**Coding crane kit: product brief**

**Who and why**
- Children from 8 and school clubs, who learn to code by driving something they built.
- A coding kit of beams and plug-together ball modules that builds a motorised table-top tower crane, driven from a phone over Bluetooth.
- We sell it under our brand, and a contract maker builds it. 20,000 kits a year.

**What it must do**
- Lift 50 g at least 300 mm from the slewing axis.
- Raise it from the table by at least 250 mm, in 25 s or less.
- Turn endlessly both ways, a full turn within 10 s, with no part faster than 0.5 m/s.
- Stand unclamped at every jib angle. A snagged hook must not pull it over.
- Run for 1 hour on a charge.

**Size and mass**
- Height up to 550 mm; base within 200 x 200 mm; swing within a circle of 800 mm, load included.
- Whole kit up to 1 kg without packaging.

**Must fit**
- Our 8 mm beam sets: holes 4.9 mm, counterbores 6.2 mm by 0.8 mm deep, cross axles 4.8 mm with arms of 1.8 mm.
- The micro USB charging lead that we already pack.

**Use**
- Indoors, with rough hands: children will use the jib as a lever.
- Built and taken apart by hand, without tools.
- One spare of each electronic module in the box, for swapping.
- EN 71-1 and EN IEC 62115. The cell must be out of a child's reach.

**Cost**
- Shop price 149 euros; 45 euros ex works, tooling included.

**The maker**
- A toy moulder with a hand assembly line, who buys in castings, silicone parts and loaded boards.
- Moulds may have four side slides at most.
- No soldering on the assembly line.

**Design reasoning**

**What the load and the child's hand ask**

The load is only 0.49 N. The hard cases are a snagged hook, a hand on the jib and a crane that nobody clamps down. All masses below are estimates until parts are weighed.

**Design decisions**

1. **Turn above the tower, with the electronics on the jib's side.** A battery in the base would lower the centre of gravity, but supply and data would have to cross an endless joint through a slip ring. I put one drive ball on the tower. Its output half stays on the tower, and its motor half turns with controller, battery and hoist. No wire crosses the joint, which also saves money.

2. **One drive ball for both axes.** A 3 V N20 gear motor (200 rpm, 0.015 N m rated) drives a 12:30 gear pair, giving 80 rpm and 0.015 x 2.5 x 0.95 = 0.036 N m.
   - Slewing: the upper works and load have about 0.010 kg m² of inertia. Reversing at 7 rpm within 1.2 s takes 0.010 x 1.47 / 1.2 = 0.012 N m.
   - The controller holds the slew to 7 rpm. At 80 rpm the tip would pass 2.8 m/s.
   - A corrugated ring in the output slips at 0.2 N m. The motor stalls at 0.14 N m, so only a hand makes it slip, and the gearbox is spared.

3. **Balance with the kit's own wheels.** Four wheels, about 100 g, hang 134.5 mm behind the axis. Four more lie flat as feet, and two are the load: ten wheels from one pair of moulds.
   - The nearest tipping line is 48 + 25.5 = 73.5 mm from the axis. The crane's 0.65 kg there, plus 13 kg mm of overhang toward the tail, gives 61 kg mm. Over the hook's 262 mm beyond that line, this is 2.3 N.
   - Without the counterweight it falls to about 1.5 N.

4. **A drum that slips before the crane tips.** The acetal drum runs loose on its axle. Two sprung fingers, 14 mm long, lie in the axle's grooves and click over at an estimated 0.005 N m. On the first cord layer, radius 4.4 mm, that is 1.14 N, half of 2.3 N. Fingers of 11.5 mm would be (14 / 11.5)³ = 1.8 times as stiff and slip at 0.009 N m, or 2.05 N, only just below the tipping force. On the second layer, radius 5.2 mm, the load takes 0.0025 N m, so the fingers hold it twice over. The barrel takes six turns a layer, and the lift needs two layers.

5. **Hoist ball along the tail, winch across it.** On a side port the ball would drive a drum directly, but would hang off-centre and put the cord outside the jib's plane. In line with the tail it needs a bevel pair. That pair, 20:12, speeds the shaft up: alone it would pull cord at about 67 mm/s, too fast to place a load. An 8:40 pair on each side brings the whole to 3:1 reduction, 27 rpm and about 13 mm/s.

6. **A truss for the jib.** Seven-hole beams make equal triangles with 48 mm sides, 41.6 mm deep. A hand at the tip can push with up to 3.2 N before the crane tips. That puts 0.80 N m on the root, or 0.80 / 0.0416 = 19 N in a chord. A single row of beams, spliced by pins 16 mm apart, would load each pin with 50 N and sag by the play of every splice. A stay on each side runs over the mast.

7. **One frame, fourteen times.** The tower could be loose beams, but each corner would need pins and patience. Instead, two columns of three frames stand 48 mm apart. The same frame serves as jib root, mast head, tail and winch bearing, so one mould with four slides does it all. Eleven-hole beams brace the columns: ten pitches long, they span six across and eight up, so their ends meet the grid.

8. **Ports that work at eight angles.** Each port has a 12 mm bore with eight grooves. All but the drive balls' output ports also have a board with four gold contacts in rings. A double plug with four spring pins joins two balls. Its cone seats without rocking, two keys take torque and two barbs hold it in. The barbs lie in the jib's plane, where the tilting moment acts.

9. **Slew bearing.** Two acetal bushes sit 17 mm apart on an 8 mm spindle. A snag tilts the joint with 1.14 N x 0.335 m less 0.13 N m of tail weight, about 0.25 N m, so each bush carries 15 N. A hand at the jib's tip, with up to 0.94 N m, makes that 55 N. The hub is die-cast zinc, because its 1 mm bell must stay tight on the port's tube without creeping.

10. **Power.** One 3.7 V, 0.6 Ah cell holds 2.2 Wh: 1.1 hours at 2 W. Each drive is limited to 0.6 A, so three take 1.8 A from a 2 A bus. The battery's button cuts the bus.

**Making it**

- Beams, frames, panels, pulleys and ball shells: ABS, injection moulded. Beams are 7.6 mm wide, which leaves 0.65 mm of wall beside a counterbore. They are cored between the holes.
- Pins, connectors, axles, drum and large gears: acetal, for snaps and sliding. Small pinions: nylon.
- Plugs, adapters and sockets: polycarbonate. Tyres and covers: TPE. Keys: silicone.
- Draft, where a face has it, is 0.6 degrees, and no mould has more than four slides.
- Bought: motors, cells, clutch rings, spring pins, screws, washers, cord, foam, zinc castings, silicone keys and loaded boards.

**Leads and cords**

- Inside the balls, four-core leads with a plug at each end join contact boards to main boards. Nothing is soldered on the line.
- The bus runs from battery to controller, down to the slew ball, and up through the connector ball to the hoist.
- The hoist cord runs from the drum over the mast pulley and the top chord, under a keeper and over the tip pulley.
- Two slack loops of the same cord run through the rims: the counterweight's through the free holes of its hangers, the load's from the hoist cord just above the eye.

**Assembly and service**

1. Factory: stake the contact boards into their ports and press the spring pins into the plugs.
2. Build the gear train on its carrier, plug in the leads and screw it into the motor half. Press the output half on and screw it to the hub.
3. Close the controller, connector and battery balls with screws. The battery opens only with a screwdriver.
4. Child: stack and brace the tower, then pin on base panels, sills and feet.
5. Build the jib, close the frames and beams round the connector and hoist balls, and add winch and mast.
6. Plug the balls together, hang the counterweight and tie its loop, tie the stays, thread the cord and tie the load's loop to it.

**Check against the brief**

- Payload 50 g: met by the hoist motor, which needs about 0.4 N mm of its rated 15 N mm; to be tested with the drum's fingers, which hold the load only twice over.
- Reach 300 mm: met, 335 mm.
- Lift 250 mm in 25 s: met, 282 mm of travel; 250 mm takes about 20 s.
- Turning: met for endless turns and time, 8.6 s a turn or 9.8 s from rest to rest; speed to be tested. At 10 rpm the load's outer edge would do 0.38 m/s, but a swinging load may briefly go faster, up to twice the tip's speed after a sudden start and three times after a sudden reversal. So the controller holds the slew to 7 rpm, and spreads each start, stop and reversal over 1.2 s, the load's longest swing. At most 0.22 of the change in speed then stays as swing, so after one reversal the load's outer edge does up to (1 + 2 x 0.22) x 0.73 x 0.363 = 0.38 m/s; several in a row can add up, and the test must include them.
- Standing unclamped: met on estimated masses, 2.3 N against 0.49 N.
- Snagged hook: to be tested. The drum slips at 0.005 / 0.0044 = 1.14 N at the hook, half the tipping force. The snag also pulls one barb of the plugs under the upper works with about 0.25 / 0.0145 = 17 N, while each barb holds about half of an estimated 50 N. The adapter on the tower is worse off, as its barbs don't turn with the jib: with the jib square to them, the snag pulls on the two with (1.14 x 0.335 - 0.13) / 0.008 = 31 N. Fingers that slip at 0.009 N m would make these nearly 40 N and 70 N, more than the barbs hold. Still to be tested are whether the load rises against the cord's friction, and how much that friction adds to the pull when the slewing jib drags a snagged cord out.
- Jib used as a lever: missed. The clutch ring guards the gears against twist, but not the plugs against a push up or down. With the jib over a corner foot, 99 mm from the axis, the crane tips only at (0.65 x 99 + 13) x 0.00981 / 0.236 = 3.2 N at the tip, or 3.2 x 0.335 - 0.13 = 0.94 N m at the joint. That pulls on the adapter's two barbs with 0.94 / 0.008 = 118 N, and they hold about 50 N. Each joint from tower to jib needs a hand-closed clip that holds any push at the jib's tip until the crane tips, at the cost of a mould; a hand nearer the tower can ask more, and the clip must then let go unbroken. What the clip grips on the balls, and the force at which it opens, have to be worked out.
- Phone over Bluetooth: not shown. The controller board is drawn bare, so its radio and the app have yet to be specified.
- One hour: to be tested. The cell's full charge gives 1.1 hours at an average of 2 W, which is a thin margin. An average above 2.2 W needs a larger cell.
- Height 550 mm: met, 481 mm. Base: met, 168 x 152 mm of 200 x 200 mm. Swing: met, 727 mm of 800 mm.
- Kit mass 1 kg: 0.9 kg estimated, to be weighed.
- Beam sets: met by the interface sizes: holes 4.9 mm, counterbores 6.2 x 0.8 mm, and axles 4.78 mm (4.8 mm less running clearance) with arms of 1.8 mm; grips are tuned at the first moulding.
- USB lead: open until its plug's grip is measured. It must enter a recess 13 mm across and 2.6 mm deep, or the recess must grow.
- Built and taken apart by hand: to be tested. A plug may need 40 to 45 N to go in and, by its barbs' estimated hold, about 50 N to come out, which is much for a small child. If it is too much, the barbs must be softened and the clips carry the joint.
- Spare modules: met, one drive, controller, battery and connector.
- EN 71-1 and EN IEC 62115: to be tested. The cell lies behind screws, and the USB socket fills its window.
- Cost: not costed. The shared drive ball, frame and wheels and the missing slip ring serve it. Whether it keeps to 45 euros ex works has to be worked out from quotes for moulds, bought parts and labour at 20,000 kits a year.

Weak spots: bush play lets the jib's tip move up to 3 mm each way. There is no limit switch or ratchet, so the hoist is homed by winding up until the drum clicks, and motor friction holds the load. Counterweight and load hang on the friction of cross axles. Alone, that could drop them on a hand, so a loop of cord through the rims ties the one to the tail and the other to the hoist cord. How much pull the axles' grip and the loops' knots take must be measured before release.

**Open points**

Not yet in the model that follows:
- Joint clips: moulds depend on them, so they hold up its release.

design.py (build123d, millimetres) builds the pieces and their assembly, and ends with product, the parts list, where each made piece names the folder of its shop programs. Part 1 of 3:

FILE: design.py
"""Table-top tower crane from a coding kit: beams on an 8 mm grid, and ball modules that plug together."""

import math
from collections import defaultdict
from contextlib import contextmanager
from functools import cache

from build123d import *


# ---- Beams, pins and axles
# Holes, counterbores, pins and cross axles have the sizes of the common 8 mm beam system (LEGO Technic), whose parts they take.
# Pins, axles and plugs grip by a few hundredths, as in such kits: their moulds are tuned to the holes at the first trial.
M = 8  # hole pitch
BEAM_W, BEAM_T = 7.6, 7.8
HOLE = 4.9
CBORE, CBORE_H = 6.2, 0.8
POCKET_L, POCKET_W, POCKET_H, HOLE_RING = 2.8, 5.4, 3, 6.9
DRAFT = 0.6
LEAN = math.tan(math.radians(DRAFT))
PLAY = 0.1  # at each end of a pin or sleeve, and twice this at each end of an axle
ROOT_R, RIB_R = 0.7, 0.4  # inside corners of the larger mouldings: at walls and bosses, and at ribs
PIN_D, PIN_BORE, COLLAR, BARB, PIN_TIP = HOLE + 0.02, 3.1, 5.9, 5.5, 4.7
SLIT_W, SLIT_L = 1.2, 6.8
RIB_D, RIB_W, RIB_L = HOLE + 0.09, 1.2, 5  # friction ribs on the plain length of a long pin
AXLE_D, AXLE_ARM = 4.78, 1.8  # the system's axle of 4.8, less its running clearance
AXLE_GRIP, AXLE_PLAY, AXLE_RELIEF = 0.04, 0.03, 0.14  # a cross hole pinches two tips, and clears the flanks and the other tips, so that a hand slides the axle in
BUSH_D = 7.4
FRAME_FACE_HOLES, FRAME_SIDE_HOLES, H_FRAME_SIDE_HOLES = (-3, -1, 1, 3), (-2, 0, 2), (-5, -4, -2, 0, 2, 4, 5)  # in pitches
TRUSS_H = 6 * M * math.sin(math.radians(60))  # equal triangles of seven-hole beams
ROOT_RISE = TRUSS_H - 5 * M

# ---- Wheels, pulleys and winch
TYRE_D, TYRE_W, TYRE_WALL, TREAD_H, SIPES = 56, 28, 2.4, 0.6, 36
RIM_D, RIM_W, RIM_WALL, RIM_STEP, HUB_L, SPOKES = 42, 26, 1.5, 0.7, 16, 6
CORD = 0.8
PULLEY_D, PULLEY_GROOVE, KEEPER_D, KEEPER_GROOVE = 17.5, 11, 11.5, 8
DRUM_D, DRUM_L, DRUM_FLANGE, DRUM_CHEEK, DRUM_HUB = 8, 5, 16, 1.2, 7.2  # it holds 6 turns a layer; the whole lift takes 9.4
DRUM_R = DRUM_D / 2 + CORD  # mean of the two layers of cord
FINGER_W, FINGER_L, NOSE_R, NOSE_FLAT, NOSE_L = 3.6, 14, 1.6, 0.7, 2  # the drum's slip clutch
WINCH_MODULE, WHEEL_TEETH, PINION_TEETH, SHIFT, BACKLASH = 1, 40, 8, 0.3, 0.2
BEVEL_WHEEL_TEETH, BEVEL_PINION_TEETH, BEVEL_SHIFT = 20, 12, 0.2
BEVEL_WHEEL_BACK, BEVEL_PINION_BACK, BEVEL_WHEEL_HUB, BEVEL_PINION_HUB = 8.4, 11.4, 1.5 * M - PLAY, 1.5 * M  # from the apex
PANEL_TIP, PANEL_WALL, PANEL_STEP = 81, 1.6, 0.5
PANEL_HOLES = [(k, 0) for k in range(-5, 6)] + [(k, 1) for k in (-9, -8, 8, 9)]  # in pitches
FOOT_FLOAT = 0.3  # one foot hole of a panel is a slot, longer by this each way, for the scatter of panel and sill beam

# ---- Balls and their ports
BALL_R, BALL_FACE = 27, 25.5  # radius, and centre to the face of a port
NODE_R, NODE_FACE = 21, 19.5  # the same for the connector ball
WALL = 2
PORT_D, PORT_BORE, PORT_GROOVES, GROOVE_W, GROOVE_R, GROOVE_LEAD = 18, 12, 8, 2.1, 6.9, 0.45
PORT_L, PORT_LEAD, RELIEF_D, CONTACT_DEPTH, SEAT_D, SEAT_FLAT = 4.8, 0.5, 14.4, 6.9, 15.6, 7.25
LUG_ANGLES, LUG_ARC, LUG_IN, LUG_OUT, LUG_T = (45, 135, 270), 30, 6.7, 8.9, 0.8  # staked over each contact board
BOARD_T = 1
PORT_DEEP = CONTACT_DEPTH + BOARD_T
FLANGE_D, FLANGE_FLAT, FLANGE_AT, FLANGE_T, CRADLE = 21, 19.2, 3, 1.2, 5.6  # socket insert and its seat
PLUG_FLANGE, PLUG_FLANGE_T = 17.5, 2
PLUG_GRIP, KEY_PLAY = 0.02, 0.03  # a plug's cone is so much larger than the port's, so that it doesn't rock; its keys slide in their grooves
PLUG_D, PLUG_WALL, PLUG_L, PLUG_BARB, PLUG_ARM = PORT_BORE + PLUG_GRIP, 1, 6.4, 0.35, 5.2
SNAP_ROOM = 0.25  # from a port's shoulder to the foot of the barbs, when the flange is home
PLUG_CATCH, PLUG_ROOT_R, PLUG_WEB, PLUG_SLIT = PORT_L + SNAP_ROOM, PORT_LEAD, 3.3, 1.1
CONTACTS = {"SDA": 0, "SCL": 2.4, "VBUS": -3.5, "GND": 4.6}  # spring pins across the plug
CONTACT_D = 1.4
BAND_D, BAND_W, BAND_RIBS, BAND_STRETCH = 61.5, 17.5, 54, 0.55
SEAM = 0.8  # between the halves of a drive ball, which tilt by the play of its journals
BAND_SEAT, CAP_RIM, CAP_RIM_R = math.sqrt(BALL_R**2 - BAND_W**2 / 4), BAND_W / 2 + SEAM, 24.8  # the tyre's seat on the output half, and the motor half's rim above it
LIP_T, LIP_H = 0.9, 1.2
SCREW_D, SCREW_L, PILOT, SCREW_CLEAR = 2.2, 6.5, 1.7, 2.4
BOSS_D, SPIGOT_D, WELL_D, WELL_BORE, WELL_FLOOR = 5.2, 3.9, 7, 4.7, 2.2

# Inside the drive ball
DRIVE_MODULE, DRIVE_WHEEL_TEETH, DRIVE_PINION_TEETH = 0.6, 30, 12
DRIVE_RATIO = DRIVE_WHEEL_TEETH / DRIVE_PINION_TEETH
MOTOR_X = DRIVE_MODULE * (DRIVE_WHEEL_TEETH + DRIVE_PINION_TEETH) / 2 + 0.05
MOTOR_W, MOTOR_H, MOTOR_GEARS, MOTOR_CAN, MOTOR_BACK, MOTOR_SCREWS = 12, 10, 9, 15, 29, 9  # N20 gear motor
SHAFT_D, SHAFT_FLAT, SHAFT_L = 3, 2.5, 9
MOTOR_RPM, MOTOR_RATED, MOTOR_STALL, MOTOR_AMPS, MOTOR_OHMS = 200, 0.015, 0.06, 0.6, 5
DECK_Z, DECK_T, DECK_R, TUBE_TOP = -12, 1.6, 21.5, 7
SPINDLE_D, JOURNAL_PLAY, JOURNAL_D, JOURNAL_L, JOURNAL_FLANGE, JOURNAL_FLANGE_T = 8, 0.2, 10.2, 3, 13, 1  # the play is that of a bush before it is pressed in
FLOOR_DEPTH, FLOOR_T = PLUG_L + 0.2, 1.1  # of the output half's port
BELL_Z, BELL_L, BELL_T = FLOOR_DEPTH + FLOOR_T - BALL_FACE, 4.4, 0.9  # the hub's bell, which sits over that port's tube
HUB_GRIP, BELL_CLOSES = 0.06, 0.04  # the press of bell and hexagon, and what it takes off the port's bore, which is moulded so much wider
CLUTCH_IN, CLUTCH_OUT, GEAR_Z, GEAR_W, PINION_W = 10, 11.5, BELL_Z + BELL_T, 3.5, 3
HEX_AF, HEX_L, HUB_SCREW_Z, HUB_PILOT, SPINDLE_PILOT = 6.8, 3, -16, 1.85, 2.45  # where the output half is screwed to its hub
SPINDLE_TOP = TUBE_TOP + JOURNAL_FLANGE_T + 0.2
DRIVE_BOARD_Z, DRIVE_BOARD_R, DRIVE_BOARD_BORE, LEAD_ROOM = 9, 21.5, 14.5, 2
DRIVE_SCREWS = [(0, 17), (-17, 0), (0, -17)]

# Inside the controller, battery and connector balls
CONTROL_BOARD_Z, CONTROL_BOARD_R, CONTROL_SCREWS, BRIDGE_FOOT = 10.5, 19.5, [(11, 11), (-11, -11)], -3
EYE_D, EYE_NECK, EYE_SEAT, EYE_LEDGE, PIPE_D, SWITCH_H = 12, 10.4, 25.4, 24.3, 3.6, 1.6  # the switch is an Omron B3U-1000P
KEY_GAP, KEY_TRAVEL, KEY_LEVER = 0.25, 0.5, 8  # a key stands clear of its switch, which makes after 0.15 to 0.2
CAP_L, CAP_W, CAP_SEAT, CAP_STEM, CAP_STEM_L = 10, 7.4, 25.6, 5.4, 2.5
BATTERY_BOARD_Z, BATTERY_BOARD_R, BATTERY_SCREWS = -2.7, 24.4, [(0, 17.5), (0, -17.5)]
CELL_L, CELL_W, CELL_T, CELL_Z, PAD_T, CUSHION_T, CELL_LEAD_Y = 32, 25, 8, -12.1, 1, 2, 7
BED_PITCH, BED_TOP, BED_RIB, CELL_PLAY = 7, 6, 1.1, 0.3
KEY_D, KEY_FLANGE, KEY_AT, KEY_PAD, KEY_FOOT = 9.6, 12, 24.2, 23.2, 22.4
USB_D, USB_FLOOR, USB_W, USB_H, USB_EDGE = 13, 24.4, 8.4, 3.4, 23  # the recess for a micro USB plug, and the window that its socket fills
TAIL_Z, TAIL_D, TAIL_BARB, TAIL_BARB_T, TAIL_GRIP, COVER_PULL = 4.9, 1.4, 2.6, 1.5, 4, 10  # the cover's tether
NODE_BOARD_Z, NODE_BOARD_W, NODE_SCREWS, NODE_WELL_D = -5, 21, [(8, 8), (-8, -8)], 6.7
CORE_D = 0.6  # the cores of the leads inside the balls, AWG 28
BUS_PLUG_H, BUS_MOUTH, BUS_CORE, BUS_PITCH = 1.6, 2, 0.8, 1.2  # Molex Pico-EZmate, mated: the plug is pressed straight down, and its cores leave flat
MOTOR_PLUG_H, MOTOR_PITCH = 6.3, 1  # JST SH with top entry, mated
PORT_PLUG_R, DRIVE_PORT_PLUG, DRIVE_MOTOR_PLUG, BATTERY_PORT_PLUG, BATTERY_CELL_PLUG = 11.5, (0, 11), (9.5, -13), (-8, 10), (9, CELL_LEAD_Y)
NODE_PLUG_R, NODE_POLE_PLUG, NODE_LEAD_ANGLE = 7.2, 6, 135

# ---- The crane
FOOT_X, FOOT_Y = 7, 6  # in pitches
SILL_Z = 34  # middle of the white base beams
TOWER_Z = SILL_Z + M  # lowest row of the tower's frames
ADAPTER_TOP = M / 2 + PLUG_FLANGE_T
SLEW_Z = TOWER_Z + 24 * M + ADAPTER_TOP + BALL_FACE
BALL_STEP, NODE_STEP = 2 * BALL_FACE + PLUG_FLANGE_T, BALL_FACE + NODE_FACE + PLUG_FLANGE_T
JIB_Z = SLEW_Z + BALL_STEP + NODE_STEP
AXIS_U = NODE_FACE + ADAPTER_TOP - 3 * M  # the slew axis on the jib's grid
JIB_ANGLE = 53
CHORD_W = TRUSS_H / M - 2  # the top chord, in pitches above the connector ball
BEARING_U, LAYSHAFT_U, DRUM_U, HANGER_U, KEEPER_U, TIP_U, ANCHOR_U = 11, 13, 16, 17, -39, -41, -31
MAST_PULLEY = (-1, 12)
LOAD_Z, LOAD_LIFT = 118, 164  # underside of the load, and how much higher it can go

X, Y, Z = Vector(1, 0, 0), Vector(0, 1, 0), Vector(0, 0, 1)
UP = (Align.CENTER, Align.CENTER, Align.MIN)
DOWN = (Align.CENTER, Align.CENTER, Align.MAX)
CUT = Mode.SUBTRACT
BOTH_FACES = Plane.XY.offset(-BEAM_T / 2), Plane.XY.offset(BEAM_T / 2).reverse()
# The ports that are moulded into a pole; the lead leaves each along its +y.
BALL_POLE, NODE_POLE = Pos(0, 0, BALL_FACE) * Rot(0, 0, 180), Pos(0, 0, NODE_FACE) * Rot(0, 0, NODE_LEAD_ANGLE - 90)


# ================================================================ Features that several pieces share


def section(*points, plane=Plane.XZ):
    with BuildSketch(plane) as sketch:
        Polygon(*points, align=None)
    return sketch.sketch


def post(d, start, end, grow=-1):
    """A round boss or core pin, d across at z = start, that narrows (or grows) by the draft toward z = end."""
    with BuildPart() as cone:
        revolve(section((0, start), (d / 2, start), (d / 2 + grow * LEAN * abs(end - start), end), (0, end)))
    return cone.part


def roots(part, z):
    """The edges round all that stands on a part's flat face at height z."""
    floor = part.faces().filter_by(Plane.XY).filter_by_position(Axis.Z, z - 0.01, z + 0.01).sort_by(SortBy.AREA)[-1]
    return [edge for wire in floor.inner_wires() for edge in wire.edges()]


def cross():
    """Section of the kit's cross axle."""
    with BuildSketch() as sketch:
        Rectangle(M, AXLE_ARM)
        Rectangle(AXLE_ARM, M)
        Circle(AXLE_D / 2, mode=Mode.INTERSECT)
    return sketch.sketch


def cross_room(grow=0):
    """Section of the hole that holds a cross axle. The ends of the slot along x grip, those on y leave the hub room to spring oval, and the flanks take the torque."""
    slot = AXLE_ARM + AXLE_PLAY + grow
    with BuildSketch() as sketch:
        Rectangle(M, slot)
        Circle((AXLE_D - AXLE_GRIP + grow) / 2, mode=Mode.INTERSECT)
        Rectangle(slot, M)
        Circle((AXLE_D + AXLE_RELIEF + grow) / 2, mode=Mode.INTERSECT)
    return sketch.sketch


@cache
def cross_hole(length):
    """A cross hole along z that opens out by the draft toward both mouths."""
    mouth = cross_room(LEAN * (length - 2))
    with BuildPart() as hole:
        extrude(cross_room(), 1, both=True)
        for plane in (Plane.XY, Plane.XY.reverse()):
            extrude(plane.offset(-length / 2) * mouth, length / 2 - 1, taper=DRAFT)
    return hole.part


@cache
def cross_socket(depth):
    """A blind cross hole from z = 0 to depth."""
    with BuildPart() as hole:
        extrude(cross_room(2 * LEAN * (depth - 2)), depth - 2, taper=DRAFT)
        extrude(Pos(0, 0, depth - 2) * cross_room(), 2)
    return hole.part


@cache
def pin_hole(length=BEAM_T):
    """The kit's pin hole along z, counterbored at both ends for collars and barbs."""
    land = length / 2 - CBORE_H
    half = [(HOLE / 2 + land * LEAN, land), (CBORE / 2, land), (CBORE / 2 + LEAN, land + 1), (0, land + 1)]
    with BuildPart() as hole:
        revolve(section(*[(r, -z) for r, z in reversed(half)], (HOLE / 2, 0), *half))
    return hole.part


@cache
def pocket(reach=POCKET_L / 2, width=POCKET_W, depth=POCKET_H, faces=2):
    """The coring between a hole at x = -M/2 and the next; a shorter reach stops it before a hole that crosses."""
    whole = reach == POCKET_L / 2
    with BuildPart() as room:
        with BuildSketch(Plane.XY.offset(-BEAM_T / 2)):
            with Locations((-POCKET_L / 2, 0)):
                Rectangle(POCKET_L / 2 + reach, width, align=(Align.MIN, Align.CENTER))
            with Locations([(-M / 2, 0), (M / 2, 0)][: 1 + whole]):
                Circle(HOLE_RING / 2, mode=CUT)
        extrude(amount=depth, taper=DRAFT)
        with BuildSketch(Plane.XY.offset(-BEAM_T / 2)):
            with Locations((-M / 2, 0)):
                Rectangle(M if whole else M / 2 + reach, width, align=(Align.MIN, Align.CENTER))
        extrude(amount=CBORE_H, taper=DRAFT)
        if faces == 2:
            mirror(about=Plane.XY)
    return room.part


def half_pocket():
    return pocket(reach=0.6, width=4.6, depth=2.6)


def split_end(start):
    """Outline (x, radius) of a pin's length that begins at x = start and ends in a barb, with a ramp each way."""
    shoulder = start + M - CBORE_H - PLAY
    return [(shoulder, PIN_D / 2), (shoulder + 0.3, BARB / 2), (shoulder + 0.35, BARB / 2), (start + M - PLAY, PIN_TIP / 2)]


@cache
def slit():
    """What a pin that ends at x = 0 loses: the slit, and the barb's flanks, so that the barb passes its hole as the slit shuts."""
    with BuildPart() as room:
        with BuildSketch(Plane.YZ):
            Circle(BARB)
            SlotOverall(BARB + 0.1, PIN_D + 0.06, mode=CUT)
        extrude(amount=-2)
        with BuildSketch():
            SlotOverall(2 * SLIT_L, SLIT_W)
        extrude(amount=M, both=True)
    return room.part


@cache
def stud():
    """A split pin that is moulded on a connector; it leaves the body at x = 0."""
    with BuildPart() as pin:
        revolve(section((-0.4, 0), (-0.4, COLLAR / 2), (CBORE_H, COLLAR / 2), (CBORE_H, PIN_D / 2), *split_end(0), (M - PLAY, 0), plane=Plane.XY), Axis.X)
        with Locations((M, 0)):
            add(slit(), mode=CUT)
    return pin.part


def flank(teeth, module, shift):
    """Root, start, middle and tip of an involute flank of 20 degrees, as (radius, angle from the tooth's middle)."""
    pitch, angle = module * teeth / 2, math.radians(20)
    base, root, tip = pitch * math.cos(angle), pitch - module * (1.25 - shift), pitch + module * (1 + shift)
    involute = lambda a: math.tan(a) - a
    half = module * (math.pi / 2 + 2 * shift * math.tan(angle) - BACKLASH / 2) / (2 * pitch) + involute(angle)
    start = max(base, root + module / 2)
    points = [(r, half - involute(math.acos(base / r))) for r in (start, (start + tip) / 2, tip)]
    return [(root, points[0][1]), *points]


def toothed(teeth, module, shift):
    """Outline of a spur gear with a tooth on +x."""
    side, step = flank(teeth, module, shift), 2 * math.pi / teeth
    point = lambda k, i, way: (side[i][0] * math.cos(k * step + way * side[i][1]), side[i][0] * math.sin(k * step + way * side[i][1]))
    with BuildSketch() as sketch:
        with BuildLine():
            add([edge for k in range(teeth) for edge in (
                Edge.make_line(point(k, 0, -1), point(k, 1, -1)),
                Edge.make_three_point_arc(*(point(k, i, -1) for i in (1, 2, 3))),
                Edge.make_line(point(k, 3, -1), point(k, 3, 1)),
                Edge.make_three_point_arc(*(point(k, i, 1) for i in (3, 2, 1))),
                Edge.make_line(point(k, 1, 1), point(k, 0, 1)),
                Edge.make_line(point(k, 0, 1), point(k + 1, 0, -1)))])
        make_face()
    return sketch.sketch


# ================================================================ Beams, frames and panels


def beam(*legs):
    """Legs of (holes, angle) that start at the origin, with a pocket between each two holes."""
    with BuildPart() as body:
        for holes, angle in legs:
            with BuildSketch():
                with Locations(Rot(0, 0, angle) * Pos((holes - 1) * M / 2, 0)):
                    SlotCenterToCenter((holes - 1) * M, BEAM_W)
            extrude(amount=BEAM_T / 2, both=True, taper=DRAFT)
        with Locations((0, 0), *[Rot(0, 0, angle) * Pos(k * M, 0) for holes, angle in legs for k in range(1, holes)]):
            add(pin_hole(), mode=CUT)
        for holes, angle in legs:
            with Locations([Rot(0, 0, angle) * Pos((k - 0.5) * M, 0) for k in range(1, holes)]):
                add(pocket(), mode=CUT)
    return body.part


def make_beam_2():
    return beam((2, 0))


def make_beam_3():
    return beam((3, 0))


def make_beam_5():
    return beam((5, 0))


def make_beam_7():
    return beam((7, 0))


def make_beam_11():
    return beam((11, 0))


def make_beam_15():
    return beam((15, 0))


def make_l_beam():
    return beam((5, 0), (3, 90))


def make_t_beam():
    with BuildPart() as body:
        with BuildSketch():
            SlotCenterToCenter(2 * M, BEAM_W, rotation=90)
        extrude(amount=BEAM_T / 2, both=True, taper=DRAFT)
        with BuildSketch():
            with Locations((M + 1, 0)):
                SlotCenterToCenter(2 * M - 2, BEAM_W)
        extrude(amount=BEAM_T / 2, both=True, taper=DRAFT)
        with Locations((0, -M), (0, 0), (0, M), (M, 0), (2 * M, 0)):
            add(pin_hole(), mode=CUT)
        for middle, angle in (((0, -M / 2), 90), ((0, M / 2), 90), ((M / 2, 0), 0), ((1.5 * M, 0), 0)):
            with Locations(middle):
                add(pocket(), rotation=(0, 0, angle), mode=CUT)
    return body.part


def make_splice_link():
    """A two-hole link whose first end is relieved for the diagonal beside it"""
    clear = M * math.sin(math.radians(60)) - BEAM_W / 2
    with BuildPart() as link:
        add(beam((2, 0)))
        with Locations(Rot(0, 0, 150) * Pos(clear, 0)):
            Box(M, M, M, align=(Align.MIN, Align.CENTER, Align.CENTER), mode=CUT)
        with Locations([Rot(0, 0, 150) * Pos(CBORE / 2, 0, side * BEAM_T / 2) for side in (1, -1)]):
            Box(3, 4.4, 2 * CBORE_H, mode=CUT)
    return link.part


def make_cross_beam():
    """Three cross holes in a row."""
    with BuildPart() as body:
        with BuildSketch():
            SlotCenterToCenter(2 * M, BEAM_W)
        extrude(amount=BEAM_T / 2, both=True, taper=DRAFT)
        with GridLocations(M, M, 3, 1):
            add(cross_hole(BEAM_T), mode=CUT)
        with BuildSketch(*BOTH_FACES):
            with GridLocations(M, M, 2, 1):
                Rectangle(1.3, POCKET_W)
        extrude(amount=POCKET_H, taper=DRAFT, mode=CUT)
    return body.part


def make_cross_block():
    """A cross hole at each end, and a pin hole across the middle."""
    with BuildPart() as body:
        with BuildSketch():
            SlotCenterToCenter(2 * M, BEAM_T)
        extrude(amount=BEAM_T / 2, both=True, taper=DRAFT)
        with GridLocations(2 * M, M, 2, 1):
            add(cross_hole(BEAM_T), mode=CUT)
        add(pin_hole(), rotation=(90, 0, 0), mode=CUT)
        with BuildSketch(*BOTH_FACES):
            with GridLocations(M, M, 2, 1):
                Rectangle(1.1, POCKET_W - 1)
        extrude(amount=POCKET_H, taper=DRAFT, mode=CUT)
    return body.part


def frame(length, side_holes):
    """An open frame, five pitches wide, with a window of five by three; its rails are length pitches long."""
    with BuildPart() as body:
        with BuildSketch():
            RectangleRounded(6 * M + BEAM_T, 4 * M + BEAM_T, BEAM_T / 2)
            if length > 7:
                with GridLocations(M, 4 * M, 1, 2):
                    RectangleRounded(length * M - 2 * PLAY, BEAM_T, 2)
        extrude(amount=BEAM_T / 2, both=True, taper=DRAFT)
        with BuildSketch(*BOTH_FACES):
            Rectangle(6 * M - BEAM_T + 0.1, 4 * M - BEAM_T + 0.1)
            with Locations([(k * M, 0) for k in side_holes]):
                Rectangle(CBORE + 0.2, 4 * M - BEAM_T + 2 * CBORE_H + 0.1)
            Rectangle(6 * M - BEAM_T + 2 * CBORE_H + 0.1, 2 * M + CBORE + 0.2)
        extrude(amount=BEAM_T / 2, taper=DRAFT, mode=CUT)
        rails = (-2 * M, 2 * M)
        with Locations([(k * M, y) for k in FRAME_FACE_HOLES for y in rails]):
            add(pin_hole(), mode=CUT)
        with Locations([(k * M, y) for k in side_holes for y in rails]):
            add(pin_hole(), rotation=(90, 0, 0), mode=CUT)
        with GridLocations(6 * M, M, 2, 3):
            add(pin_hole(), rotation=(0, 90, 0), mode=CUT)
        for way, angle in ((1, 0), (-1, 180)):
            with Locations([((k + way / 2) * M, y) for k in FRAME_FACE_HOLES if k + way in side_holes for y in rails]):
                add(half_pocket(), rotation=(0, 0, angle), mode=CUT)
        with Locations([Location(Plane((side * 3 * M, y, 0), Y, -side * X)) for side in (1, -1) for y in (-M / 2, M / 2)]):
            add(pocket(depth=5, faces=1), mode=CUT)
    return body.part


def make_frame():
    return frame(7, FRAME_SIDE_HOLES)


def make_h_frame():
    return frame(11, H_FRAME_SIDE_HOLES)


def panel_skin(inset=0):
    """Section of the base panel's outside (or, inset, of its hollow): flat on top, curved down to the sill."""
    top, edge, sill, crest = BEAM_T / 2 - inset, 3 * M + BEAM_T / 2 - inset, -M - BEAM_T / 2, 11
    with BuildSketch(Plane.YZ) as sketch:
        with BuildLine():
            Polyline((crest, top), (-M, top), (-M, sill - inset), (edge, sill - inset), (edge - 0.1, sill + 3))
            Spline((edge - 0.1, sill + 3), (crest, top), tangents=((-0.03, 1), (-1, 0)))
        make_face()
    return sketch.sketch


def panel_plan():
    rail, edge = 5.5 * M, 3 * M + BEAM_T / 2 + 1
    half = [(rail, -BEAM_T / 2), (rail + 6, 4), (PANEL_TIP - 2, 4), (PANEL_TIP, 10), (69, 24), (FOOT_X * M + 4, edge)]
    return section(*half, *[(-x, y) for x, y in reversed(half)], plane=Plane.XY.offset(-2 * M))


def panel_body(inset=0):
    with BuildPart() as body:
        extrude(Pos(-PANEL_TIP - 1, 0) * panel_skin(inset), 2 * (PANEL_TIP + 1), dir=X)
    return body.part


def make_base_panel():
    """The origin lies in the middle hole of the rail that is pinned to the tower."""
    sill, inner, ceiling = -M - BEAM_T / 2, BEAM_T / 2 - CBORE_H, BEAM_T / 2 - PANEL_WALL
    feet = [Pos(side * FOOT_X * M, 3 * M) for side in (1, -1)]
    in_skin = Plane.XY.offset(BEAM_T / 2 - 1).reverse()
    with BuildPart() as bosses:
        with Locations(feet):
            add(post(CBORE + 2, sill, BEAM_T / 2, grow=1))
        add(panel_body(PANEL_WALL / 2), mode=Mode.INTERSECT)
    with BuildPart() as ribs:  # they run out of the rail
        with BuildSketch(Plane.XY.offset(BEAM_T / 2).reverse()):
            with Locations([(x * M, -(1.5 * M + 2)) for x in (-5.5, -0.5, 0.5, 5.5)]):
                Rectangle(1.4, 3 * M)
        extrude(amount=BEAM_T, taper=DRAFT)
        add(panel_body(PANEL_WALL / 2), mode=Mode.INTERSECT)
    with BuildPart() as rail:
        with Locations((0, 0, ceiling)):
            Box(12 * M, M + 2, PANEL_WALL / 2, align=UP)  # its share of the skin
        with BuildSketch(in_skin):
            with Locations((0, CBORE_H / 2 - 0.1)):
                Rectangle(11 * M - 0.4, BEAM_T - CBORE_H - 0.2)
        extrude(amount=BEAM_T - 1, taper=DRAFT)
        fillet(roots(rail, ceiling), ROOT_R)
    with BuildPart() as scoops:  # a shallow step round each vent, and one along the sill between them
        with BuildSketch(Plane.XY.offset(BEAM_T / 2).reverse()):
            with GridLocations(6 * M, M, 2, 1):
                with Locations((0, -25)):
                    RectangleRounded(3.5 * M, 2 * M, 2)
            with Locations((0, -31)):
                Rectangle(6 * M, M)
        extrude(amount=3 * M, taper=DRAFT)
        add(panel_body(PANEL_STEP), mode=CUT)
    with BuildPart() as panel:
        add(panel_body())
        add(panel_body(PANEL_WALL), mode=CUT)
        add(bosses.part)
        fillet(panel.edges(Select.NEW), ROOT_R)
        with BuildSketch(in_skin):  # a lug at each end
            with GridLocations(17 * M, M, 2, 1):
                with Locations((0, -M)):
                    Rectangle(2 * M - 0.4, 2 * inner)
        extrude(amount=BEAM_T - 1, taper=DRAFT)
        fillet(panel.edges(Select.NEW), ROOT_R)
        add(ribs.part)
        fillet(panel.edges(Select.NEW), RIB_R)
        add(rail.part)
        add(scoops.part, mode=CUT)
        extrude(panel_plan(), 3 * M, taper=DRAFT, mode=Mode.INTERSECT)
        with BuildSketch(Plane.XY.offset(BEAM_T / 2).reverse()):  # the two vents, and three slots beside the rail
            with GridLocations(6 * M, M, 2, 1):
                with Locations((0, -22)):
                    RectangleRounded(3 * M, 6, 1.5)
            with GridLocations(6 * M, M, 3, 1):
                with Locations((0, -M)):
                    SlotOverall(6, 4)
        extrude(amount=2 * M, taper=DRAFT, mode=CUT)
        with Locations([(x * M, y * M) for x, y in PANEL_HOLES]):
            add(pin_hole(), rotation=(90, 0, 0), mode=CUT)
        with Locations([Location(Plane(((k + 0.5) * M, 0, 0), X, Y)) for k in range(-5, 5)]):
            add(pocket(depth=5, faces=1), mode=CUT)
        with BuildSketch(Plane.XY.offset(-M)):  # the stop pin's barbs lie across this slot, and catch on its flanks
            with Locations(feet[0]):
                SlotCenterToCenter(2 * FOOT_FLOAT, HOLE + 0.01)
        extrude(amount=BEAM_T / 2, both=True, taper=-DRAFT, mode=CUT)
        with Locations([foot * Pos(0, 0, -M) for foot in feet]):
            add(pin_hole(), mode=CUT)
            add(post(CBORE + 0.02, inner, 2 * M, grow=1), mode=CUT)
    return panel.part


# ================================================================ Pins, axles and small fittings


def hollow_pin(outline, slits, bore_from):
    """A pin along x from its outline (x, radius), slit at the ends that are named. A long one has two ribs, which squeeze the tube oval in its hole."""
    with BuildPart() as ribs:
        with Locations((M / 2, 0)):
            Cylinder(RIB_D / 2, RIB_L, rotation=(0, 90, 0))
            Box(M, RIB_W, M, mode=Mode.INTERSECT)
    with BuildPart() as pin:
        revolve(section((outline[0][0], 0), *outline, (outline[-1][0], 0), plane=Plane.XY), Axis.X)
        if outline[-1][0] > M:
            add(ribs.part)
        for end in (outline[0][0], outline[-1][0])[bore_from > 0:]:
            with Locations(Rot(0, 90, 0)):
                add(post(PIN_BORE + 0.1, end, bore_from if end > 0 else -1), mode=CUT)
        with Locations([Pos(end, 0) * Rot(0, 0, 180 * (end < 0)) for end in slits]):
            add(slit(), mode=CUT)
    return pin.part


def collar_and_short_end():
    return [*[(-x, r) for x, r in reversed(split_end(0))], (-CBORE_H, PIN_D / 2), (-CBORE_H, COLLAR / 2), (CBORE_H, COLLAR / 2), (CBORE_H, PIN_D / 2)]


def make_pin():
    return hollow_pin(collar_and_short_end() + split_end(0), (-M, M), -2)


def make_long_pin():
    return hollow_pin(collar_and_short_end() + split_end(M), (-M, 2 * M), -2)


def make_stop_pin():
    """Two lengths of pin on a head with a cross hole and a waist for cord."""
    r = BUSH_D / 2
    head = [(PLAY - M, r), (-6.4, r), (-6, r - 0.4), (-2, r - 0.4), (-1.6, r), (-PLAY, r), (-PLAY, PIN_D / 2)]
    with BuildPart() as pin:
        add(hollow_pin(head + split_end(M), (2 * M,), 1))
        with Locations(Location(Plane((-M, 0, 0), Y, X))):
            add(cross_socket(M - 1), mode=CUT)
    return pin.part


def four_pin_connector(rise):
    with BuildPart() as body:
        with BuildSketch():
            with Locations((0, -rise / 2)):
                RectangleRounded(2 * M + BEAM_T, BEAM_T + rise, 2.5)
        extrude(amount=BEAM_T / 2, both=True, taper=DRAFT)
        with Locations([Location(Plane((x, y, 0), way, Z)) for x in (-M, M) for y, way in ((M / 2, Y), (-M / 2 - rise, -Y))]):
            add(stud())
        with GridLocations(2 * M, M, 2, 1):
            add(pin_hole(), mode=CUT)
        with Locations((0, -rise / 2)):
            add(pin_hole(BEAM_T + rise), rotation=(90, 0, 0), mode=CUT)
        with PolarLocations(M / 2, 2):
            add(half_pocket(), rotation=(0, 0, 180), mode=CUT)
    return body.part


def make_h_connector():
    return four_pin_connector(0)


def make_root_connector():
    return four_pin_connector(ROOT_RISE)


def make_bent_connector():
    with BuildPart() as body:
        for angle in (0, 90):
            with BuildSketch():
                with Locations(Rot(0, 0, angle) * Pos(M, 0)):
                    RectangleRounded(2 * M + BEAM_T, BEAM_T, 2.5)
            extrude(amount=BEAM_T / 2, both=True, taper=DRAFT)
        for k in (0, 2 * M):
            with Locations(Location(Plane((k, -M / 2, 0), -Y, Z)), Location(Plane((-M / 2, k, 0), -X, Z))):
                add(stud())
        with Locations((0, 0), (2 * M, 0), (0, 2 * M)):
            add(pin_hole(), mode=CUT)
        for angle, turn in ((0, (90, 0, 0)), (90, (0, 90, 0))):
            with Locations(Pos((Rot(0, 0, angle) * Pos(M, 0)).position)):
                add(pin_hole(), rotation=turn, mode=CUT)
                with BuildSketch(mode=Mode.PRIVATE) as channel:
                    with Locations(Rot(0, 0, angle) * Pos(M, (1 if angle == 0 else -1) * M / 2)):
                        Rectangle(CBORE + 0.2, 2 * (CBORE_H + PLAY) + 0.1)
            for side in (1, -1):
                extrude(Pos(0, 0, side * BEAM_T / 2) * (channel.sketch if side < 0 else channel.sketch.mirror(Plane.XY)), BEAM_T / 2, taper=DRAFT, mode=CUT)
            with Locations(Rot(0, 0, angle) * Pos(M / 2, 0), Rot(0, 0, angle) * Pos(1.5 * M, 0) * Rot(0, 0, 180)):
                add(half_pocket(), mode=CUT)
    return body.part


def axle(pitches):
    half, r = pitches * M / 2 - 2 * PLAY, AXLE_D / 2
    with BuildPart() as rod:
        extrude(Plane.YZ * cross(), half, both=True)
        for side in (1, -1):  # lead-in
            revolve(section((side * half, r - 0.6), (side * half, r + 0.2), (side * (half - 0.8), r + 0.2), plane=Plane.XY), Axis.X, mode=CUT)
    return rod.part


def make_axle_2():
    return axle(2)


def make_axle_3():
    return axle(3)


def make_axle_7():
    return axle(7)


def make_axle_8():
    return axle(8)


def make_axle_12():
    return axle(12)


def make_half_bush():
    r, half = BUSH_D / 2, M / 4 - PLAY
    with BuildPart() as bush:
        revolve(section((0, -half), (r, -half), (r, -0.9), (r - 0.35, 0), (r, 0.9), (r, half), (0, half)))
        add(cross_hole(2 * half), mode=CUT)
    return bush.part


def make_axle_joiner():
    with BuildPart() as joiner:
        Cylinder(BUSH_D / 2, 2 * (M - PLAY))
        chamfer(joiner.edges().filter_by(GeomType.CIRCLE), 0.3)
        Cylinder(0.9, 2 * M, mode=CUT)
        for plane in (Plane.XY, Plane.XY.reverse()):
            with Locations(Location(plane.offset(-M))):
                add(cross_socket(M), mode=CUT)
    return joiner.part


def make_stay_peg():
    """A sleeve over two lengths of pin, with a waist for the stay."""
    r, half = BEAM_T / 2 + 0.15, M - PLAY
    waist = [(r, -1), (r - 0.55, -0.5), (r - 0.55, 0.5), (r, 1)]
    with BuildPart() as peg:
        revolve(section((0, -half), (r, -half), *waist, (r, half), (0, half)))
        add(pin_hole(2 * half), mode=CUT)
    return peg.part


def make_hanger():
    """Two pin holes, and a cross socket in the end."""
    with BuildPart() as hanger:
        add(beam((2, 0)))
        with Locations((1.5 * M - 1, 0)):
            Cylinder(BUSH_D / 2 - 0.1, M + 1 - PLAY, rotation=(0, 90, 0), align=UP)
        with Locations(Location(Plane((2.5 * M, 0, 0), Y, -X))):
            add(cross_socket(M), mode=CUT)
    return hanger.part


def make_eye_pin():
    with BuildPart() as pin:
        extrude(Plane.YZ * cross(), PLAY - M)
        with BuildSketch():
            with Locations((3.2, 0)):
                SlotOverall(9, AXLE_D - 0.1)
            with Locations((5.4, 0)):
                Circle(1.1, mode=CUT)
        extrude(amount=1.3, both=True)
        Cylinder(AXLE_D / 2 + 0.4, 1.4, rotation=(0, 90, 0), align=UP)
    return pin.part


# ================================================================ Wheels, pulleys and gears


def make_rim():
    r, half, seat = RIM_D / 2, RIM_W / 2, TYRE_W / 2 - TYRE_WALL
    end = [(r + RIM_STEP - seat * LEAN, seat), (r, seat), (r, half), (r - RIM_WALL + 0.3, half), (r - RIM_WALL + 0.15, half - 1)]
    with BuildPart() as rim:
        revolve(section((r + RIM_STEP, 0), *end, (r - RIM_WALL, 0), *[(x, -z) for x, z in reversed(end)]))
        with BuildSketch():
            Circle(r - 1)
            with PolarLocations(M, SPOKES):
                Circle(HOLE / 2, mode=CUT)
            with PolarLocations(15.6, SPOKES):
                SlotOverall(10, 4.6, rotation=90, mode=CUT)
        extrude(amount=0.7, both=True)
        with BuildPart(mode=Mode.PRIVATE) as spokes:
            with BuildSketch():
                with PolarLocations(r / 2 + 0.5, SPOKES, 180 / SPOKES):
                    Rectangle(r - 2, 1.4)
            extrude(amount=HUB_L / 2, both=True, taper=DRAFT)
            revolve(section((0, -5), (r, 1 - HUB_L / 2), (r, HUB_L / 2 - 1), (0, 5)), mode=Mode.INTERSECT)
        add(spokes.part)
        for side in (1, -1):
            add(post(BEAM_T, 0, side * (HUB_L / 2 - PLAY)))
        add(cross_hole(HUB_L), mode=CUT)
    return rim.part


def make_tyre():
    r, half, bead = TYRE_D / 2, TYRE_W / 2, RIM_D / 2 - 0.45
    with BuildPart() as tyre:
        with BuildSketch(Plane.XZ) as wall:
            with Locations(((r + bead) / 2, 0)):
                Rectangle(r - bead, TYRE_W)
            fillet(wall.vertices().group_by(Axis.X)[-1], 2.5)
            with Locations((bead, 0)):
                RectangleRounded(2 * (r - TYRE_WALL - bead), TYRE_W - 2 * TYRE_WALL, 1, mode=CUT)
            with Locations([(r, z) for z in (-7.2, -2.4, 2.4, 7.2)]):
                Rectangle(2 * TREAD_H, 0.9, mode=CUT)
        revolve()
        for side in (1, -1):
            with Locations((0, 0, side * (half - 2.7))):
                with PolarLocations(r, SIPES, 180 / SIPES):
                    Box(2 * TREAD_H, 1, 6, mode=CUT)
    return tyre.part


def pulley(d, groove):
    r, root = d / 2, groove / 2
    half = 3 if d > 2 * M else 2
    with BuildPart() as wheel:
        side = [(root, 0.42), (r - 1, 0.65), (r, 1.1), (r, half), (0, half)]
        revolve(section(*side, *[(x, -z) for x, z in reversed(side)]))
        if d > 2 * M:
            with BuildSketch(Plane.XY.offset(-half), Plane.XY.offset(half).reverse()):  # dished between six spokes
                Circle(r - 1.1)
                Circle(BUSH_D / 2 - 0.3, mode=CUT)
                with PolarLocations(r / 2, 6):
                    Rectangle(r, 1.1, mode=CUT)
            extrude(amount=1.4, mode=CUT)
        Cylinder(BUSH_D / 2 - 0.3, BEAM_T)
        add(cross_hole(BEAM_T), mode=CUT)
    return wheel.part


def make_pulley():
    return pulley(PULLEY_D, PULLEY_GROOVE)


def make_keeper():
    return pulley(KEEPER_D, KEEPER_GROOVE)


def make_drum():
    """A spool that turns freely on its axle and is driven by two sprung fingers, whose noses lie in the axle's grooves."""
    cheek, end, bore = DRUM_L / 2 + DRUM_CHEEK, 2.5 * M - 2 * PLAY, HOLE / 2 + 0.05
    with BuildPart() as fingers:
        with Locations((0, 0, cheek)):
            Cylinder(DRUM_HUB / 2, FINGER_L + NOSE_L / 2, align=UP)
        Box(M, FINGER_W, 2 * end, mode=Mode.INTERSECT)
        Box(2 * bore, M, 2 * end, mode=CUT)
        with BuildSketch(Plane.XY.offset(cheek + FINGER_L)):
            with PolarLocations(NOSE_R, 2):
                Polygon((0, -NOSE_FLAT / 2), (1, -NOSE_FLAT / 2 - 1), (1, NOSE_FLAT / 2 + 1), (0, NOSE_FLAT / 2), align=None)
        extrude(amount=NOSE_L / 2, both=True)
    with BuildPart() as drum:
        revolve(section((0, -end), (DRUM_HUB / 2, -end), (DRUM_HUB / 2, -cheek), (DRUM_FLANGE / 2, -cheek), (DRUM_FLANGE / 2, 1 - cheek), (DRUM_D / 2, -DRUM_L / 2),
                        (DRUM_D / 2, DRUM_L / 2), (DRUM_FLANGE / 2, cheek - 1), (DRUM_FLANGE / 2, cheek), (0, cheek)))
        add(post(2 * bore, cheek, -end, grow=1), mode=CUT)
        add(fingers.part)
        with BuildSketch(Plane.XY.offset(-cheek)):  # the cord is tied round the barrel, and its end is wedged in this notch
            Polygon((-0.3, DRUM_D / 2 + 0.1), (0.3, DRUM_D / 2 + 0.1), (0.7, DRUM_FLANGE / 2), (-0.7, DRUM_FLANGE / 2), align=None)
        extrude(amount=DRUM_CHEEK, mode=CUT)
    return drum.part


def make_gear_40():
    holes = [(x * M / 2, y * M / 2) for x in (-3, -1, 1, 3) for y in (-3, -1, 1, 3) if abs(x * y) < 9]
    web = WINCH_MODULE * WHEEL_TEETH / 2 - 3.2
    with BuildPart() as gear:
        extrude(toothed(WHEEL_TEETH, WINCH_MODULE, -SHIFT), 1.9, both=True)
        with Locations((0, 0, 1.9), (0, 0, -1.9)):
            Cylinder(web + 0.4, 2.2, mode=CUT)
        with PolarLocations(13.2, 4, 45):
            Box(9.6, 1.2, 3.8)
        with Locations(holes):
            Cylinder(HOLE_RING / 2 - 0.05, 5.8)
        Cylinder(BUSH_D / 2 - 0.4, BEAM_T)
        with Locations(holes):
            Cylinder(HOLE / 2, M, mode=CUT)
        add(cross_hole(BEAM_T), mode=CUT)
        with PolarLocations(M, 4):
            add(cross_hole(BEAM_T), mode=CUT)
    return gear.part


def make_gear_8():
    with BuildPart() as gear:
        extrude(toothed(PINION_TEETH, WINCH_MODULE, SHIFT), BEAM_T / 2, both=True)
        add(cross_hole(BEAM_T), mode=CUT)
    return gear.part


def bevel(teeth, mate, shift, toe, back, hub, phase):
    """A straight bevel gear for shafts at right angles. The cone's apex is the origin, and the gear lies at -z."""
    cone, length = math.atan2(teeth, mate), WINCH_MODULE * math.hypot(teeth, mate) / 2
    virtual = teeth / math.cos(cone)
    side, pitch = flank(virtual, WINCH_MODULE, shift), WINCH_MODULE * virtual / 2
    gap = [(r * math.cos(math.pi / virtual - a) - pitch, r * math.sin(math.pi / virtual - a)) for r, a in side]
    gap[0] = (gap[0][0], 0.7 * gap[1][1])
    ray = Vector(math.sin(cone), 0, -math.cos(cone))
    with BuildPart() as space:
        for size in (0.3, 1.5):
            with BuildSketch(Plane(ray * length * size, (math.cos(cone), 0, math.sin(cone)), -ray)):
                left, right = ([(x * size, way * y * size) for x, y in gap] for way in (1, -1))
                with BuildLine():
                    Polyline(left[1], left[0], right[0], right[1])
                    ThreePointArc(left[1:])
                    ThreePointArc(right[1:])
                    Polyline(left[3], (left[3][0] + size, left[3][1]), (right[3][0] + size, right[3][1]), right[3])
                make_face()
        loft(ruled=True)
    slope = math.tan(cone + math.atan(WINCH_MODULE * (0.95 + shift) / length))
    r = WINCH_MODULE * (teeth / 2 + (0.95 + shift) * math.cos(cone))
    with BuildPart() as gear:
        revolve(section((0, -toe), (toe * slope, -toe), (r, -r / slope), (r, -back), (BUSH_D / 2, -back), (BUSH_D / 2, -hub), (0, -hub)))
        with PolarLocations(0, teeth, phase * 360 / teeth):
            add(space.part, mode=CUT)
        with Locations((0, 0, -(toe + hub) / 2)):
            add(cross_hole(hub - toe), mode=CUT)
    return gear.part


def make_bevel_wheel():
    return bevel(BEVEL_WHEEL_TEETH, BEVEL_PINION_TEETH, -BEVEL_SHIFT, 4.3, BEVEL_WHEEL_BACK, BEVEL_WHEEL_HUB, 0.5)


def make_bevel_pinion():
    return bevel(BEVEL_PINION_TEETH, BEVEL_WHEEL_TEETH, BEVEL_SHIFT, 7.4, BEVEL_PINION_BACK, BEVEL_PINION_HUB, 0)


# ================================================================ Ports and plugs


@cache
def port(seat=True, wider=0):
    """The room of a port whose face is z = 0: grooved bore, relief for the barbs, and the contact board's seat, which has a flat on +y."""
    bore = (PORT_BORE + wider) / 2
    with BuildPart() as room:
        revolve(section((0, 0), (bore + PORT_LEAD, 0), (bore + (PORT_L - PORT_LEAD) * LEAN, -PORT_LEAD), (bore, -PORT_L), (RELIEF_D / 2, -PORT_L),
                        (RELIEF_D / 2 + (PORT_DEEP - PORT_L) * LEAN, -PORT_DEEP), (0, -PORT_DEEP)))
        with BuildSketch(Plane.XY.reverse()):
            with PolarLocations(GROOVE_R - 1, PORT_GROOVES):
                Rectangle(2, GROOVE_W)
        extrude(amount=PORT_L, taper=DRAFT)
        with BuildSketch(Plane.XY.reverse()):  # the grooves' mouths are broken, to lead the keys in and to clear their roots
            with PolarLocations(GROOVE_R - 1, PORT_GROOVES):
                Rectangle(2 + 2 * GROOVE_LEAD, GROOVE_W + 2 * GROOVE_LEAD)
        extrude(amount=PORT_LEAD, taper=45)
        if seat:
            extrude(Pos(0, 0, -PORT_DEEP) * seat_outline(), BOARD_T, taper=DRAFT)
    return room.part


def seat_outline(play=0):
    with BuildSketch() as sketch:
        Circle(SEAT_D / 2 - play)
        with Locations((0, SEAT_FLAT - play)):
            Rectangle(SEAT_D, M, align=(Align.CENTER, Align.MIN), mode=CUT)
    return sketch.sketch


@cache
def port_lugs(staked):
    """Three lugs on a port's back. They are moulded upright and heat-staked over the contact board, and bear the push on it."""
    inner = LUG_IN if staked else SEAT_D / 2 + 0.05
    end = -PORT_DEEP - LUG_T * (LUG_OUT**2 - LUG_IN**2) / (LUG_OUT**2 - inner**2)
    with BuildPart() as lugs:
        for angle in LUG_ANGLES:
            plane = Plane.XZ.rotated((0, 0, angle - LUG_ARC / 2))
            revolve(section((inner, -PORT_DEEP), (LUG_OUT, -PORT_DEEP), (LUG_OUT - 0.02, end), (inner + 0.02, end), plane=plane), revolution_arc=LUG_ARC)
    return lugs.part


def insert_flange(play=0, gate_room=0):
    with BuildSketch() as sketch:
        Circle(FLANGE_D / 2 + gate_room)
        Rectangle(FLANGE_D + 1, FLANGE_FLAT + 2 * play, mode=Mode.INTERSECT)
    return sketch.sketch


def make_socket_insert(staked=True):
    with BuildPart() as insert:
        Cylinder(PORT_D / 2, FLANGE_AT, align=DOWN)
        fillet(insert.edges().sort_by(Axis.Z)[-1], 0.5)
        add(post(PORT_D, -FLANGE_AT, -PORT_DEEP))
        extrude(Pos(0, 0, -FLANGE_AT) * insert_flange(), -FLANGE_T)
        add(port(), mode=CUT)
        add(port_lugs(staked))
    return insert.part

@cache
def plug_end():
    """The part of a plug that enters a port, from z = 0 up. Its cone seats snugly, and the two keys on x keep it from turning."""
    r, catch, key_r, key_w = PLUG_D / 2, PLUG_CATCH, GROOVE_R - 0.1, (GROOVE_W - KEY_PLAY) / 2
    with BuildPart() as keys:  # they run on to the nose, where they back the outer contacts, and lead into their grooves
        flank = [(key_w, 0), (key_w - (PLUG_L - 0.6) * LEAN, PLUG_L - 0.6), (key_w - 0.3, PLUG_L)]
        extrude(section(*flank, *[(-y, z) for y, z in reversed(flank)], plane=Plane.YZ), M, both=True)
        revolve(section((0, 0), (key_r, 0), (key_r - (PLUG_L - 0.6) * LEAN, PLUG_L - 0.6), (key_r - 0.4, PLUG_L), (0, PLUG_L)), mode=Mode.INTERSECT)
    with BuildPart() as barbs:
        revolve(section((r - 0.5, catch), (r, catch), (r + PLUG_BARB, catch + PLUG_BARB), (r + PLUG_BARB, catch + 0.5), (r - 0.25, PLUG_L), (r - 0.5, PLUG_L)))
        Box(PLUG_ARM, 2 * PLUG_D, 2 * PLUG_L, mode=Mode.INTERSECT)
    with BuildPart() as hollows:  # on each side of the web that holds the contacts
        with BuildSketch(Plane.XY.offset(PLUG_L).reverse()) as mouths:
            Circle(r - PLUG_WALL)
            Rectangle(2 * PLUG_D, PLUG_WEB, mode=CUT)
            fillet(mouths.vertices(), PLUG_ROOT_R + 0.2)
        extrude(amount=PLUG_L, taper=DRAFT)
        fillet(hollows.edges().group_by(Axis.Z)[0], PLUG_ROOT_R)
    with BuildPart() as slits:  # they free the barbs' arms, and end round
        with BuildSketch(Plane.XZ) as outline:
            with GridLocations(PLUG_ARM + 1, M, 2, 1):
                with Locations((0, PLUG_L)):
                    Trapezoid(PLUG_SLIT, PLUG_L - PLAY, 90 - DRAFT, rotation=180, align=(Align.CENTER, Align.MIN))
            fillet(outline.vertices().group_by(Axis.Y)[0], RIB_R)
        extrude(amount=M, both=True)
        Box(2 * M, PLUG_WEB + 3 * PLUG_ROOT_R, 2 * M, mode=CUT)
    with BuildPart() as end:
        Cylinder(M, PLUG_FLANGE_T / 2, align=DOWN)
        revolve(section((0, 0), (r + catch * LEAN, 0), (r, catch), (r - 0.25, PLUG_L), (0, PLUG_L)))
        add([barbs.part, keys.part])
        fillet(roots(end, 0), PLUG_ROOT_R)
        add([hollows.part, slits.part], mode=CUT)
    return end.part


def make_plug():
    with BuildPart() as plug:
        Cylinder(PLUG_FLANGE / 2, PLUG_FLANGE_T)
        chamfer(plug.edges().filter_by(GeomType.CIRCLE), 0.4)
        with Locations(Pos(0, 0, PLUG_FLANGE_T / 2), Rot(180, 0, 0) * Pos(0, 0, PLUG_FLANGE_T / 2)):
            add(plug_end())
        with Locations([(x, 0) for x in CONTACTS.values()]):
            Cylinder(CONTACT_D / 2 - 0.01, PLUG_FLANGE_T, mode=CUT)
            for side in (1, -1):
                add(post(CONTACT_D - 0.02, side * PLUG_FLANGE_T / 2, side * M, grow=1), mode=CUT)
    return plug.part


def make_spring_pin():
    """Double-ended spring contact, drawn at its working length."""
    with BuildPart() as pin:
        Cylinder(CONTACT_D / 2, 2 * PLUG_L)
        Cone(CONTACT_D / 2, CONTACT_D / 2 + 0.035, 1)  # the barb that holds it
        Cylinder(0.4, 2 * CONTACT_DEPTH + PLUG_FLANGE_T)
    return pin.part


def make_adapter():
    """Four pin holes and a cross hole for the beams, and a plug for a ball."""
    side = 3 * M - 2 * PLAY
    with BuildPart() as block:
        with BuildSketch():
            RectangleRounded(side, side, 1.5)
        extrude(amount=BEAM_T / 2, both=True, taper=DRAFT)
        Cylinder(M, ADAPTER_TOP, align=UP)
        with Locations((0, 0, ADAPTER_TOP)):
            add(plug_end())
        with GridLocations(2 * M, 2 * M, 2, 2):
            add(pin_hole(), mode=CUT)
        with BuildSketch(Plane.XY.offset(-BEAM_T / 2)):
            with PolarLocations(7.3, 4):
                Rectangle(6.4, 7.4)
        extrude(amount=BEAM_T - 1.4, taper=DRAFT, mode=CUT)
        with Locations((0, 0, -M / 2)):
            add(cross_socket(M + PLAY), mode=CUT)
    return block.part


# ================================================================ What the balls share


def dome(r, top=None, rim=0):
    """A solid half ball above z = rim, cut flat at z = top."""
    with BuildPart() as half:
        with BuildSketch(Plane.XZ):
            Circle(r)
            with Locations((0, rim)):
                Rectangle(r + 1, (top or r + 1) - rim, align=Align.MIN, mode=Mode.INTERSECT)
        revolve()
    return half.part


def hollow(r, cradle=None):
    """The room inside a half shell; cradle leaves four flat pads for socket inserts."""
    with BuildPart() as room:
        add(dome(r - WALL))
        if cradle:
            with BuildSketch():
                Rectangle(2 * cradle, 2 * cradle)
            extrude(amount=r, taper=DRAFT, mode=Mode.INTERSECT)
    return room.part


def ported_shell(r, face, rim=0, cradle=None, deep=PORT_DEEP):
    """A half shell with the tube for a port in its pole."""
    with BuildPart() as shell:
        add(dome(r, face, rim))
        add(hollow(r, cradle), mode=CUT)
        add(post(PORT_D + 0.1, face - 1, face - deep))
    return shell.part


def powered(shell, pole, staked):
    """The shell with its port, for a contact board."""
    with BuildPart() as half:
        add(shell)
        with Locations(pole):
            add(port(), mode=CUT)
            add(port_lugs(staked))
    return half.part


def insert_seat(face):
    """Bore and flange groove for a socket insert on +x, half in each shell. The halves pinch the flange's flats."""
    middle, half = face - FLANGE_AT - FLANGE_T / 2, FLANGE_T / 2 + 0.02
    with BuildPart() as seat:
        extrude(Plane.YZ.offset(middle) * insert_flange(-0.015, gate_room=0.55), 1, both=True)
        lean = FLANGE_D / 2 * LEAN
        extrude(section((middle - half - lean, 0), (middle + half + lean, 0), (middle + half, FLANGE_D / 2), (middle - half, FLANGE_D / 2)), FLANGE_D, both=True, mode=Mode.INTERSECT)
        with Locations((face - CRADLE - 1, 0)):
            Cylinder(PORT_D / 2 + 0.03, CRADLE + 3, rotation=(0, 90, 0), align=UP)
    return seat.part


def rim_lips(groove=False):
    """Four arcs of lip under a shell's rim, or the grooves for them in the other half."""
    r, play = BALL_R - WALL, 0.08 * groove
    z = LIP_H + 2 * play if groove else -LIP_H
    with BuildPart() as lips:
        for k in range(4):
            plane = Plane.XZ.rotated((0, 0, 90 * k + 30 - groove))
            revolve(section((r - play, 0), (r + LIP_T + play, 0), (r + LIP_T + play, z), (r - play, z), plane=plane), revolution_arc=30 + 2 * groove)
    return lips.part


def screw_bosses(points, seat, depth, r=BALL_R):
    """Bosses that hang from a shell down to a board's face at z = seat, with spigots through the board."""
    end = seat - BOARD_T - 0.8
    with BuildPart() as bosses:
        with Locations(points):
            add(post(BOSS_D, seat, r, grow=1))
        add(dome(r - WALL / 2, rim=min(seat, 0)), mode=Mode.INTERSECT)
        with Locations(points):
            add(post(SPIGOT_D, seat, end))
            add(post(PILOT + 0.05, end, end + depth), mode=CUT)
    return bosses.part


def well_room(top, depth, spigot=SPIGOT_D):
    """The room in a screw well that ends at z = top: recess for the spigot, hole, and the bore that the screw comes up."""
    floor, r = top - WELL_FLOOR, WELL_BORE / 2
    with BuildPart() as room:
        revolve(section((0, top), (spigot / 2 + 0.3, top), (spigot / 2 + 0.05, top - 0.3), (spigot / 2 + 0.05, top - 1), (SCREW_CLEAR / 2, top - 1), (SCREW_CLEAR / 2, floor),
                        (r, floor), (r + depth * LEAN, floor - depth), (0, floor - depth)))
    return room.part


def tapping_screw(d, length, head, height):
    with BuildPart() as screw:
        revolve(section((0, -length), (0.1 * d, -length), (d / 2, 0.8 * d - length), (d / 2, 0), (head / 2, 0), (head / 2, 0.58 * height), (head / 3, height), (0, height)))
        with Locations((0, 0, height)):
            Box(head / 2, head / 8, height, mode=CUT)
            Box(head / 8, head / 2, height, mode=CUT)
    return screw.part


def make_screw():
    return tapping_screw(SCREW_D, SCREW_L, 4.2, 1.83)


def make_spindle_screw():
    return tapping_screw(2.9, SCREW_L, 5.5, 2.41)


def make_motor_screw():
    with BuildPart() as screw:
        revolve(section((0, -3), (0.6, -3), (0.8, -2.8), (0.8, 0), (1.6, 0), (1.6, 0.58), (1, 1.3), (0, 1.3)))
        with Locations((0, 0, 1.3)):
            Box(1.6, 0.4, 1.3, mode=CUT)
            Box(0.4, 1.6, 1.3, mode=CUT)
    return screw.part


def make_contact_board():
    with BuildPart() as board:
        extrude(seat_outline(PLAY), BOARD_T)
    return board.part


# ================================================================ Drive ball


def make_drive_motor_shell(staked=True):
    inner, end = math.sqrt((BALL_R - WALL) ** 2 - CAP_RIM**2), BAND_W / 2 - LIP_H
    with BuildPart() as shell:
        add(ported_shell(BALL_R, BALL_FACE, CAP_RIM))
        Cylinder(CAP_RIM_R, BALL_R, align=UP, mode=Mode.INTERSECT)
        revolve(section((inner, CAP_RIM), (inner + 1, CAP_RIM), (inner + 1, end), (inner, end)))  # this lip runs inside the other half
        add(screw_bosses(DRIVE_SCREWS, DRIVE_BOARD_Z + BOARD_T, 8.5))
    return powered(shell.part, BALL_POLE, staked)


def make_drive_output_shell():
    half, recess, floor, end = BAND_W / 2, BAND_SEAT - 1.05, BALL_FACE - FLOOR_DEPTH, -BELL_Z - HEX_L
    inner, step = math.sqrt((BALL_R - WALL) ** 2 - half**2), LIP_H + SEAM - half
    with BuildPart() as shell:
        add(ported_shell(BALL_R, BALL_FACE, half, deep=BALL_FACE + BELL_Z))
        with Locations((0, 0, BALL_FACE)):
            add(port(seat=False, wider=BELL_CLOSES), mode=CUT)
        revolve(section((BAND_SEAT, half), (BAND_SEAT, -half), (recess, -half), (recess, step), (inner + 0.3, step), (inner, half)))
        # The port's floor hangs on a spoke under each groove, and its hexagon is screwed into the hub
        with BuildSketch(Plane.XY.offset(floor)):
            Circle(PORT_BORE / 2 - 0.1)
            with PolarLocations(GROOVE_R - 0.2, PORT_GROOVES):
                Rectangle(2.4, GROOVE_W - 0.2)
        extrude(amount=-FLOOR_T)
        with BuildSketch(Plane.XY.offset(floor)):
            with PolarLocations(GROOVE_R + 0.4, PORT_GROOVES):
                Rectangle(0.9, GROOVE_W - 0.2)
        extrude(amount=FLOOR_DEPTH - PORT_L)
        with BuildSketch(Plane.XY.offset(-BELL_Z)):
            RegularPolygon(HEX_AF / 2, 6, major_radius=False)
        extrude(amount=-HEX_L)
        chamfer(shell.edges().filter_by_position(Axis.Z, end - 0.01, end + 0.01), 0.3)
        add(post(WELL_BORE, -HUB_SCREW_Z, floor, grow=1), mode=CUT)
        with Locations((0, 0, end)):
            Cylinder(SCREW_CLEAR / 2, HEX_L, align=UP, mode=CUT)
    return shell.part
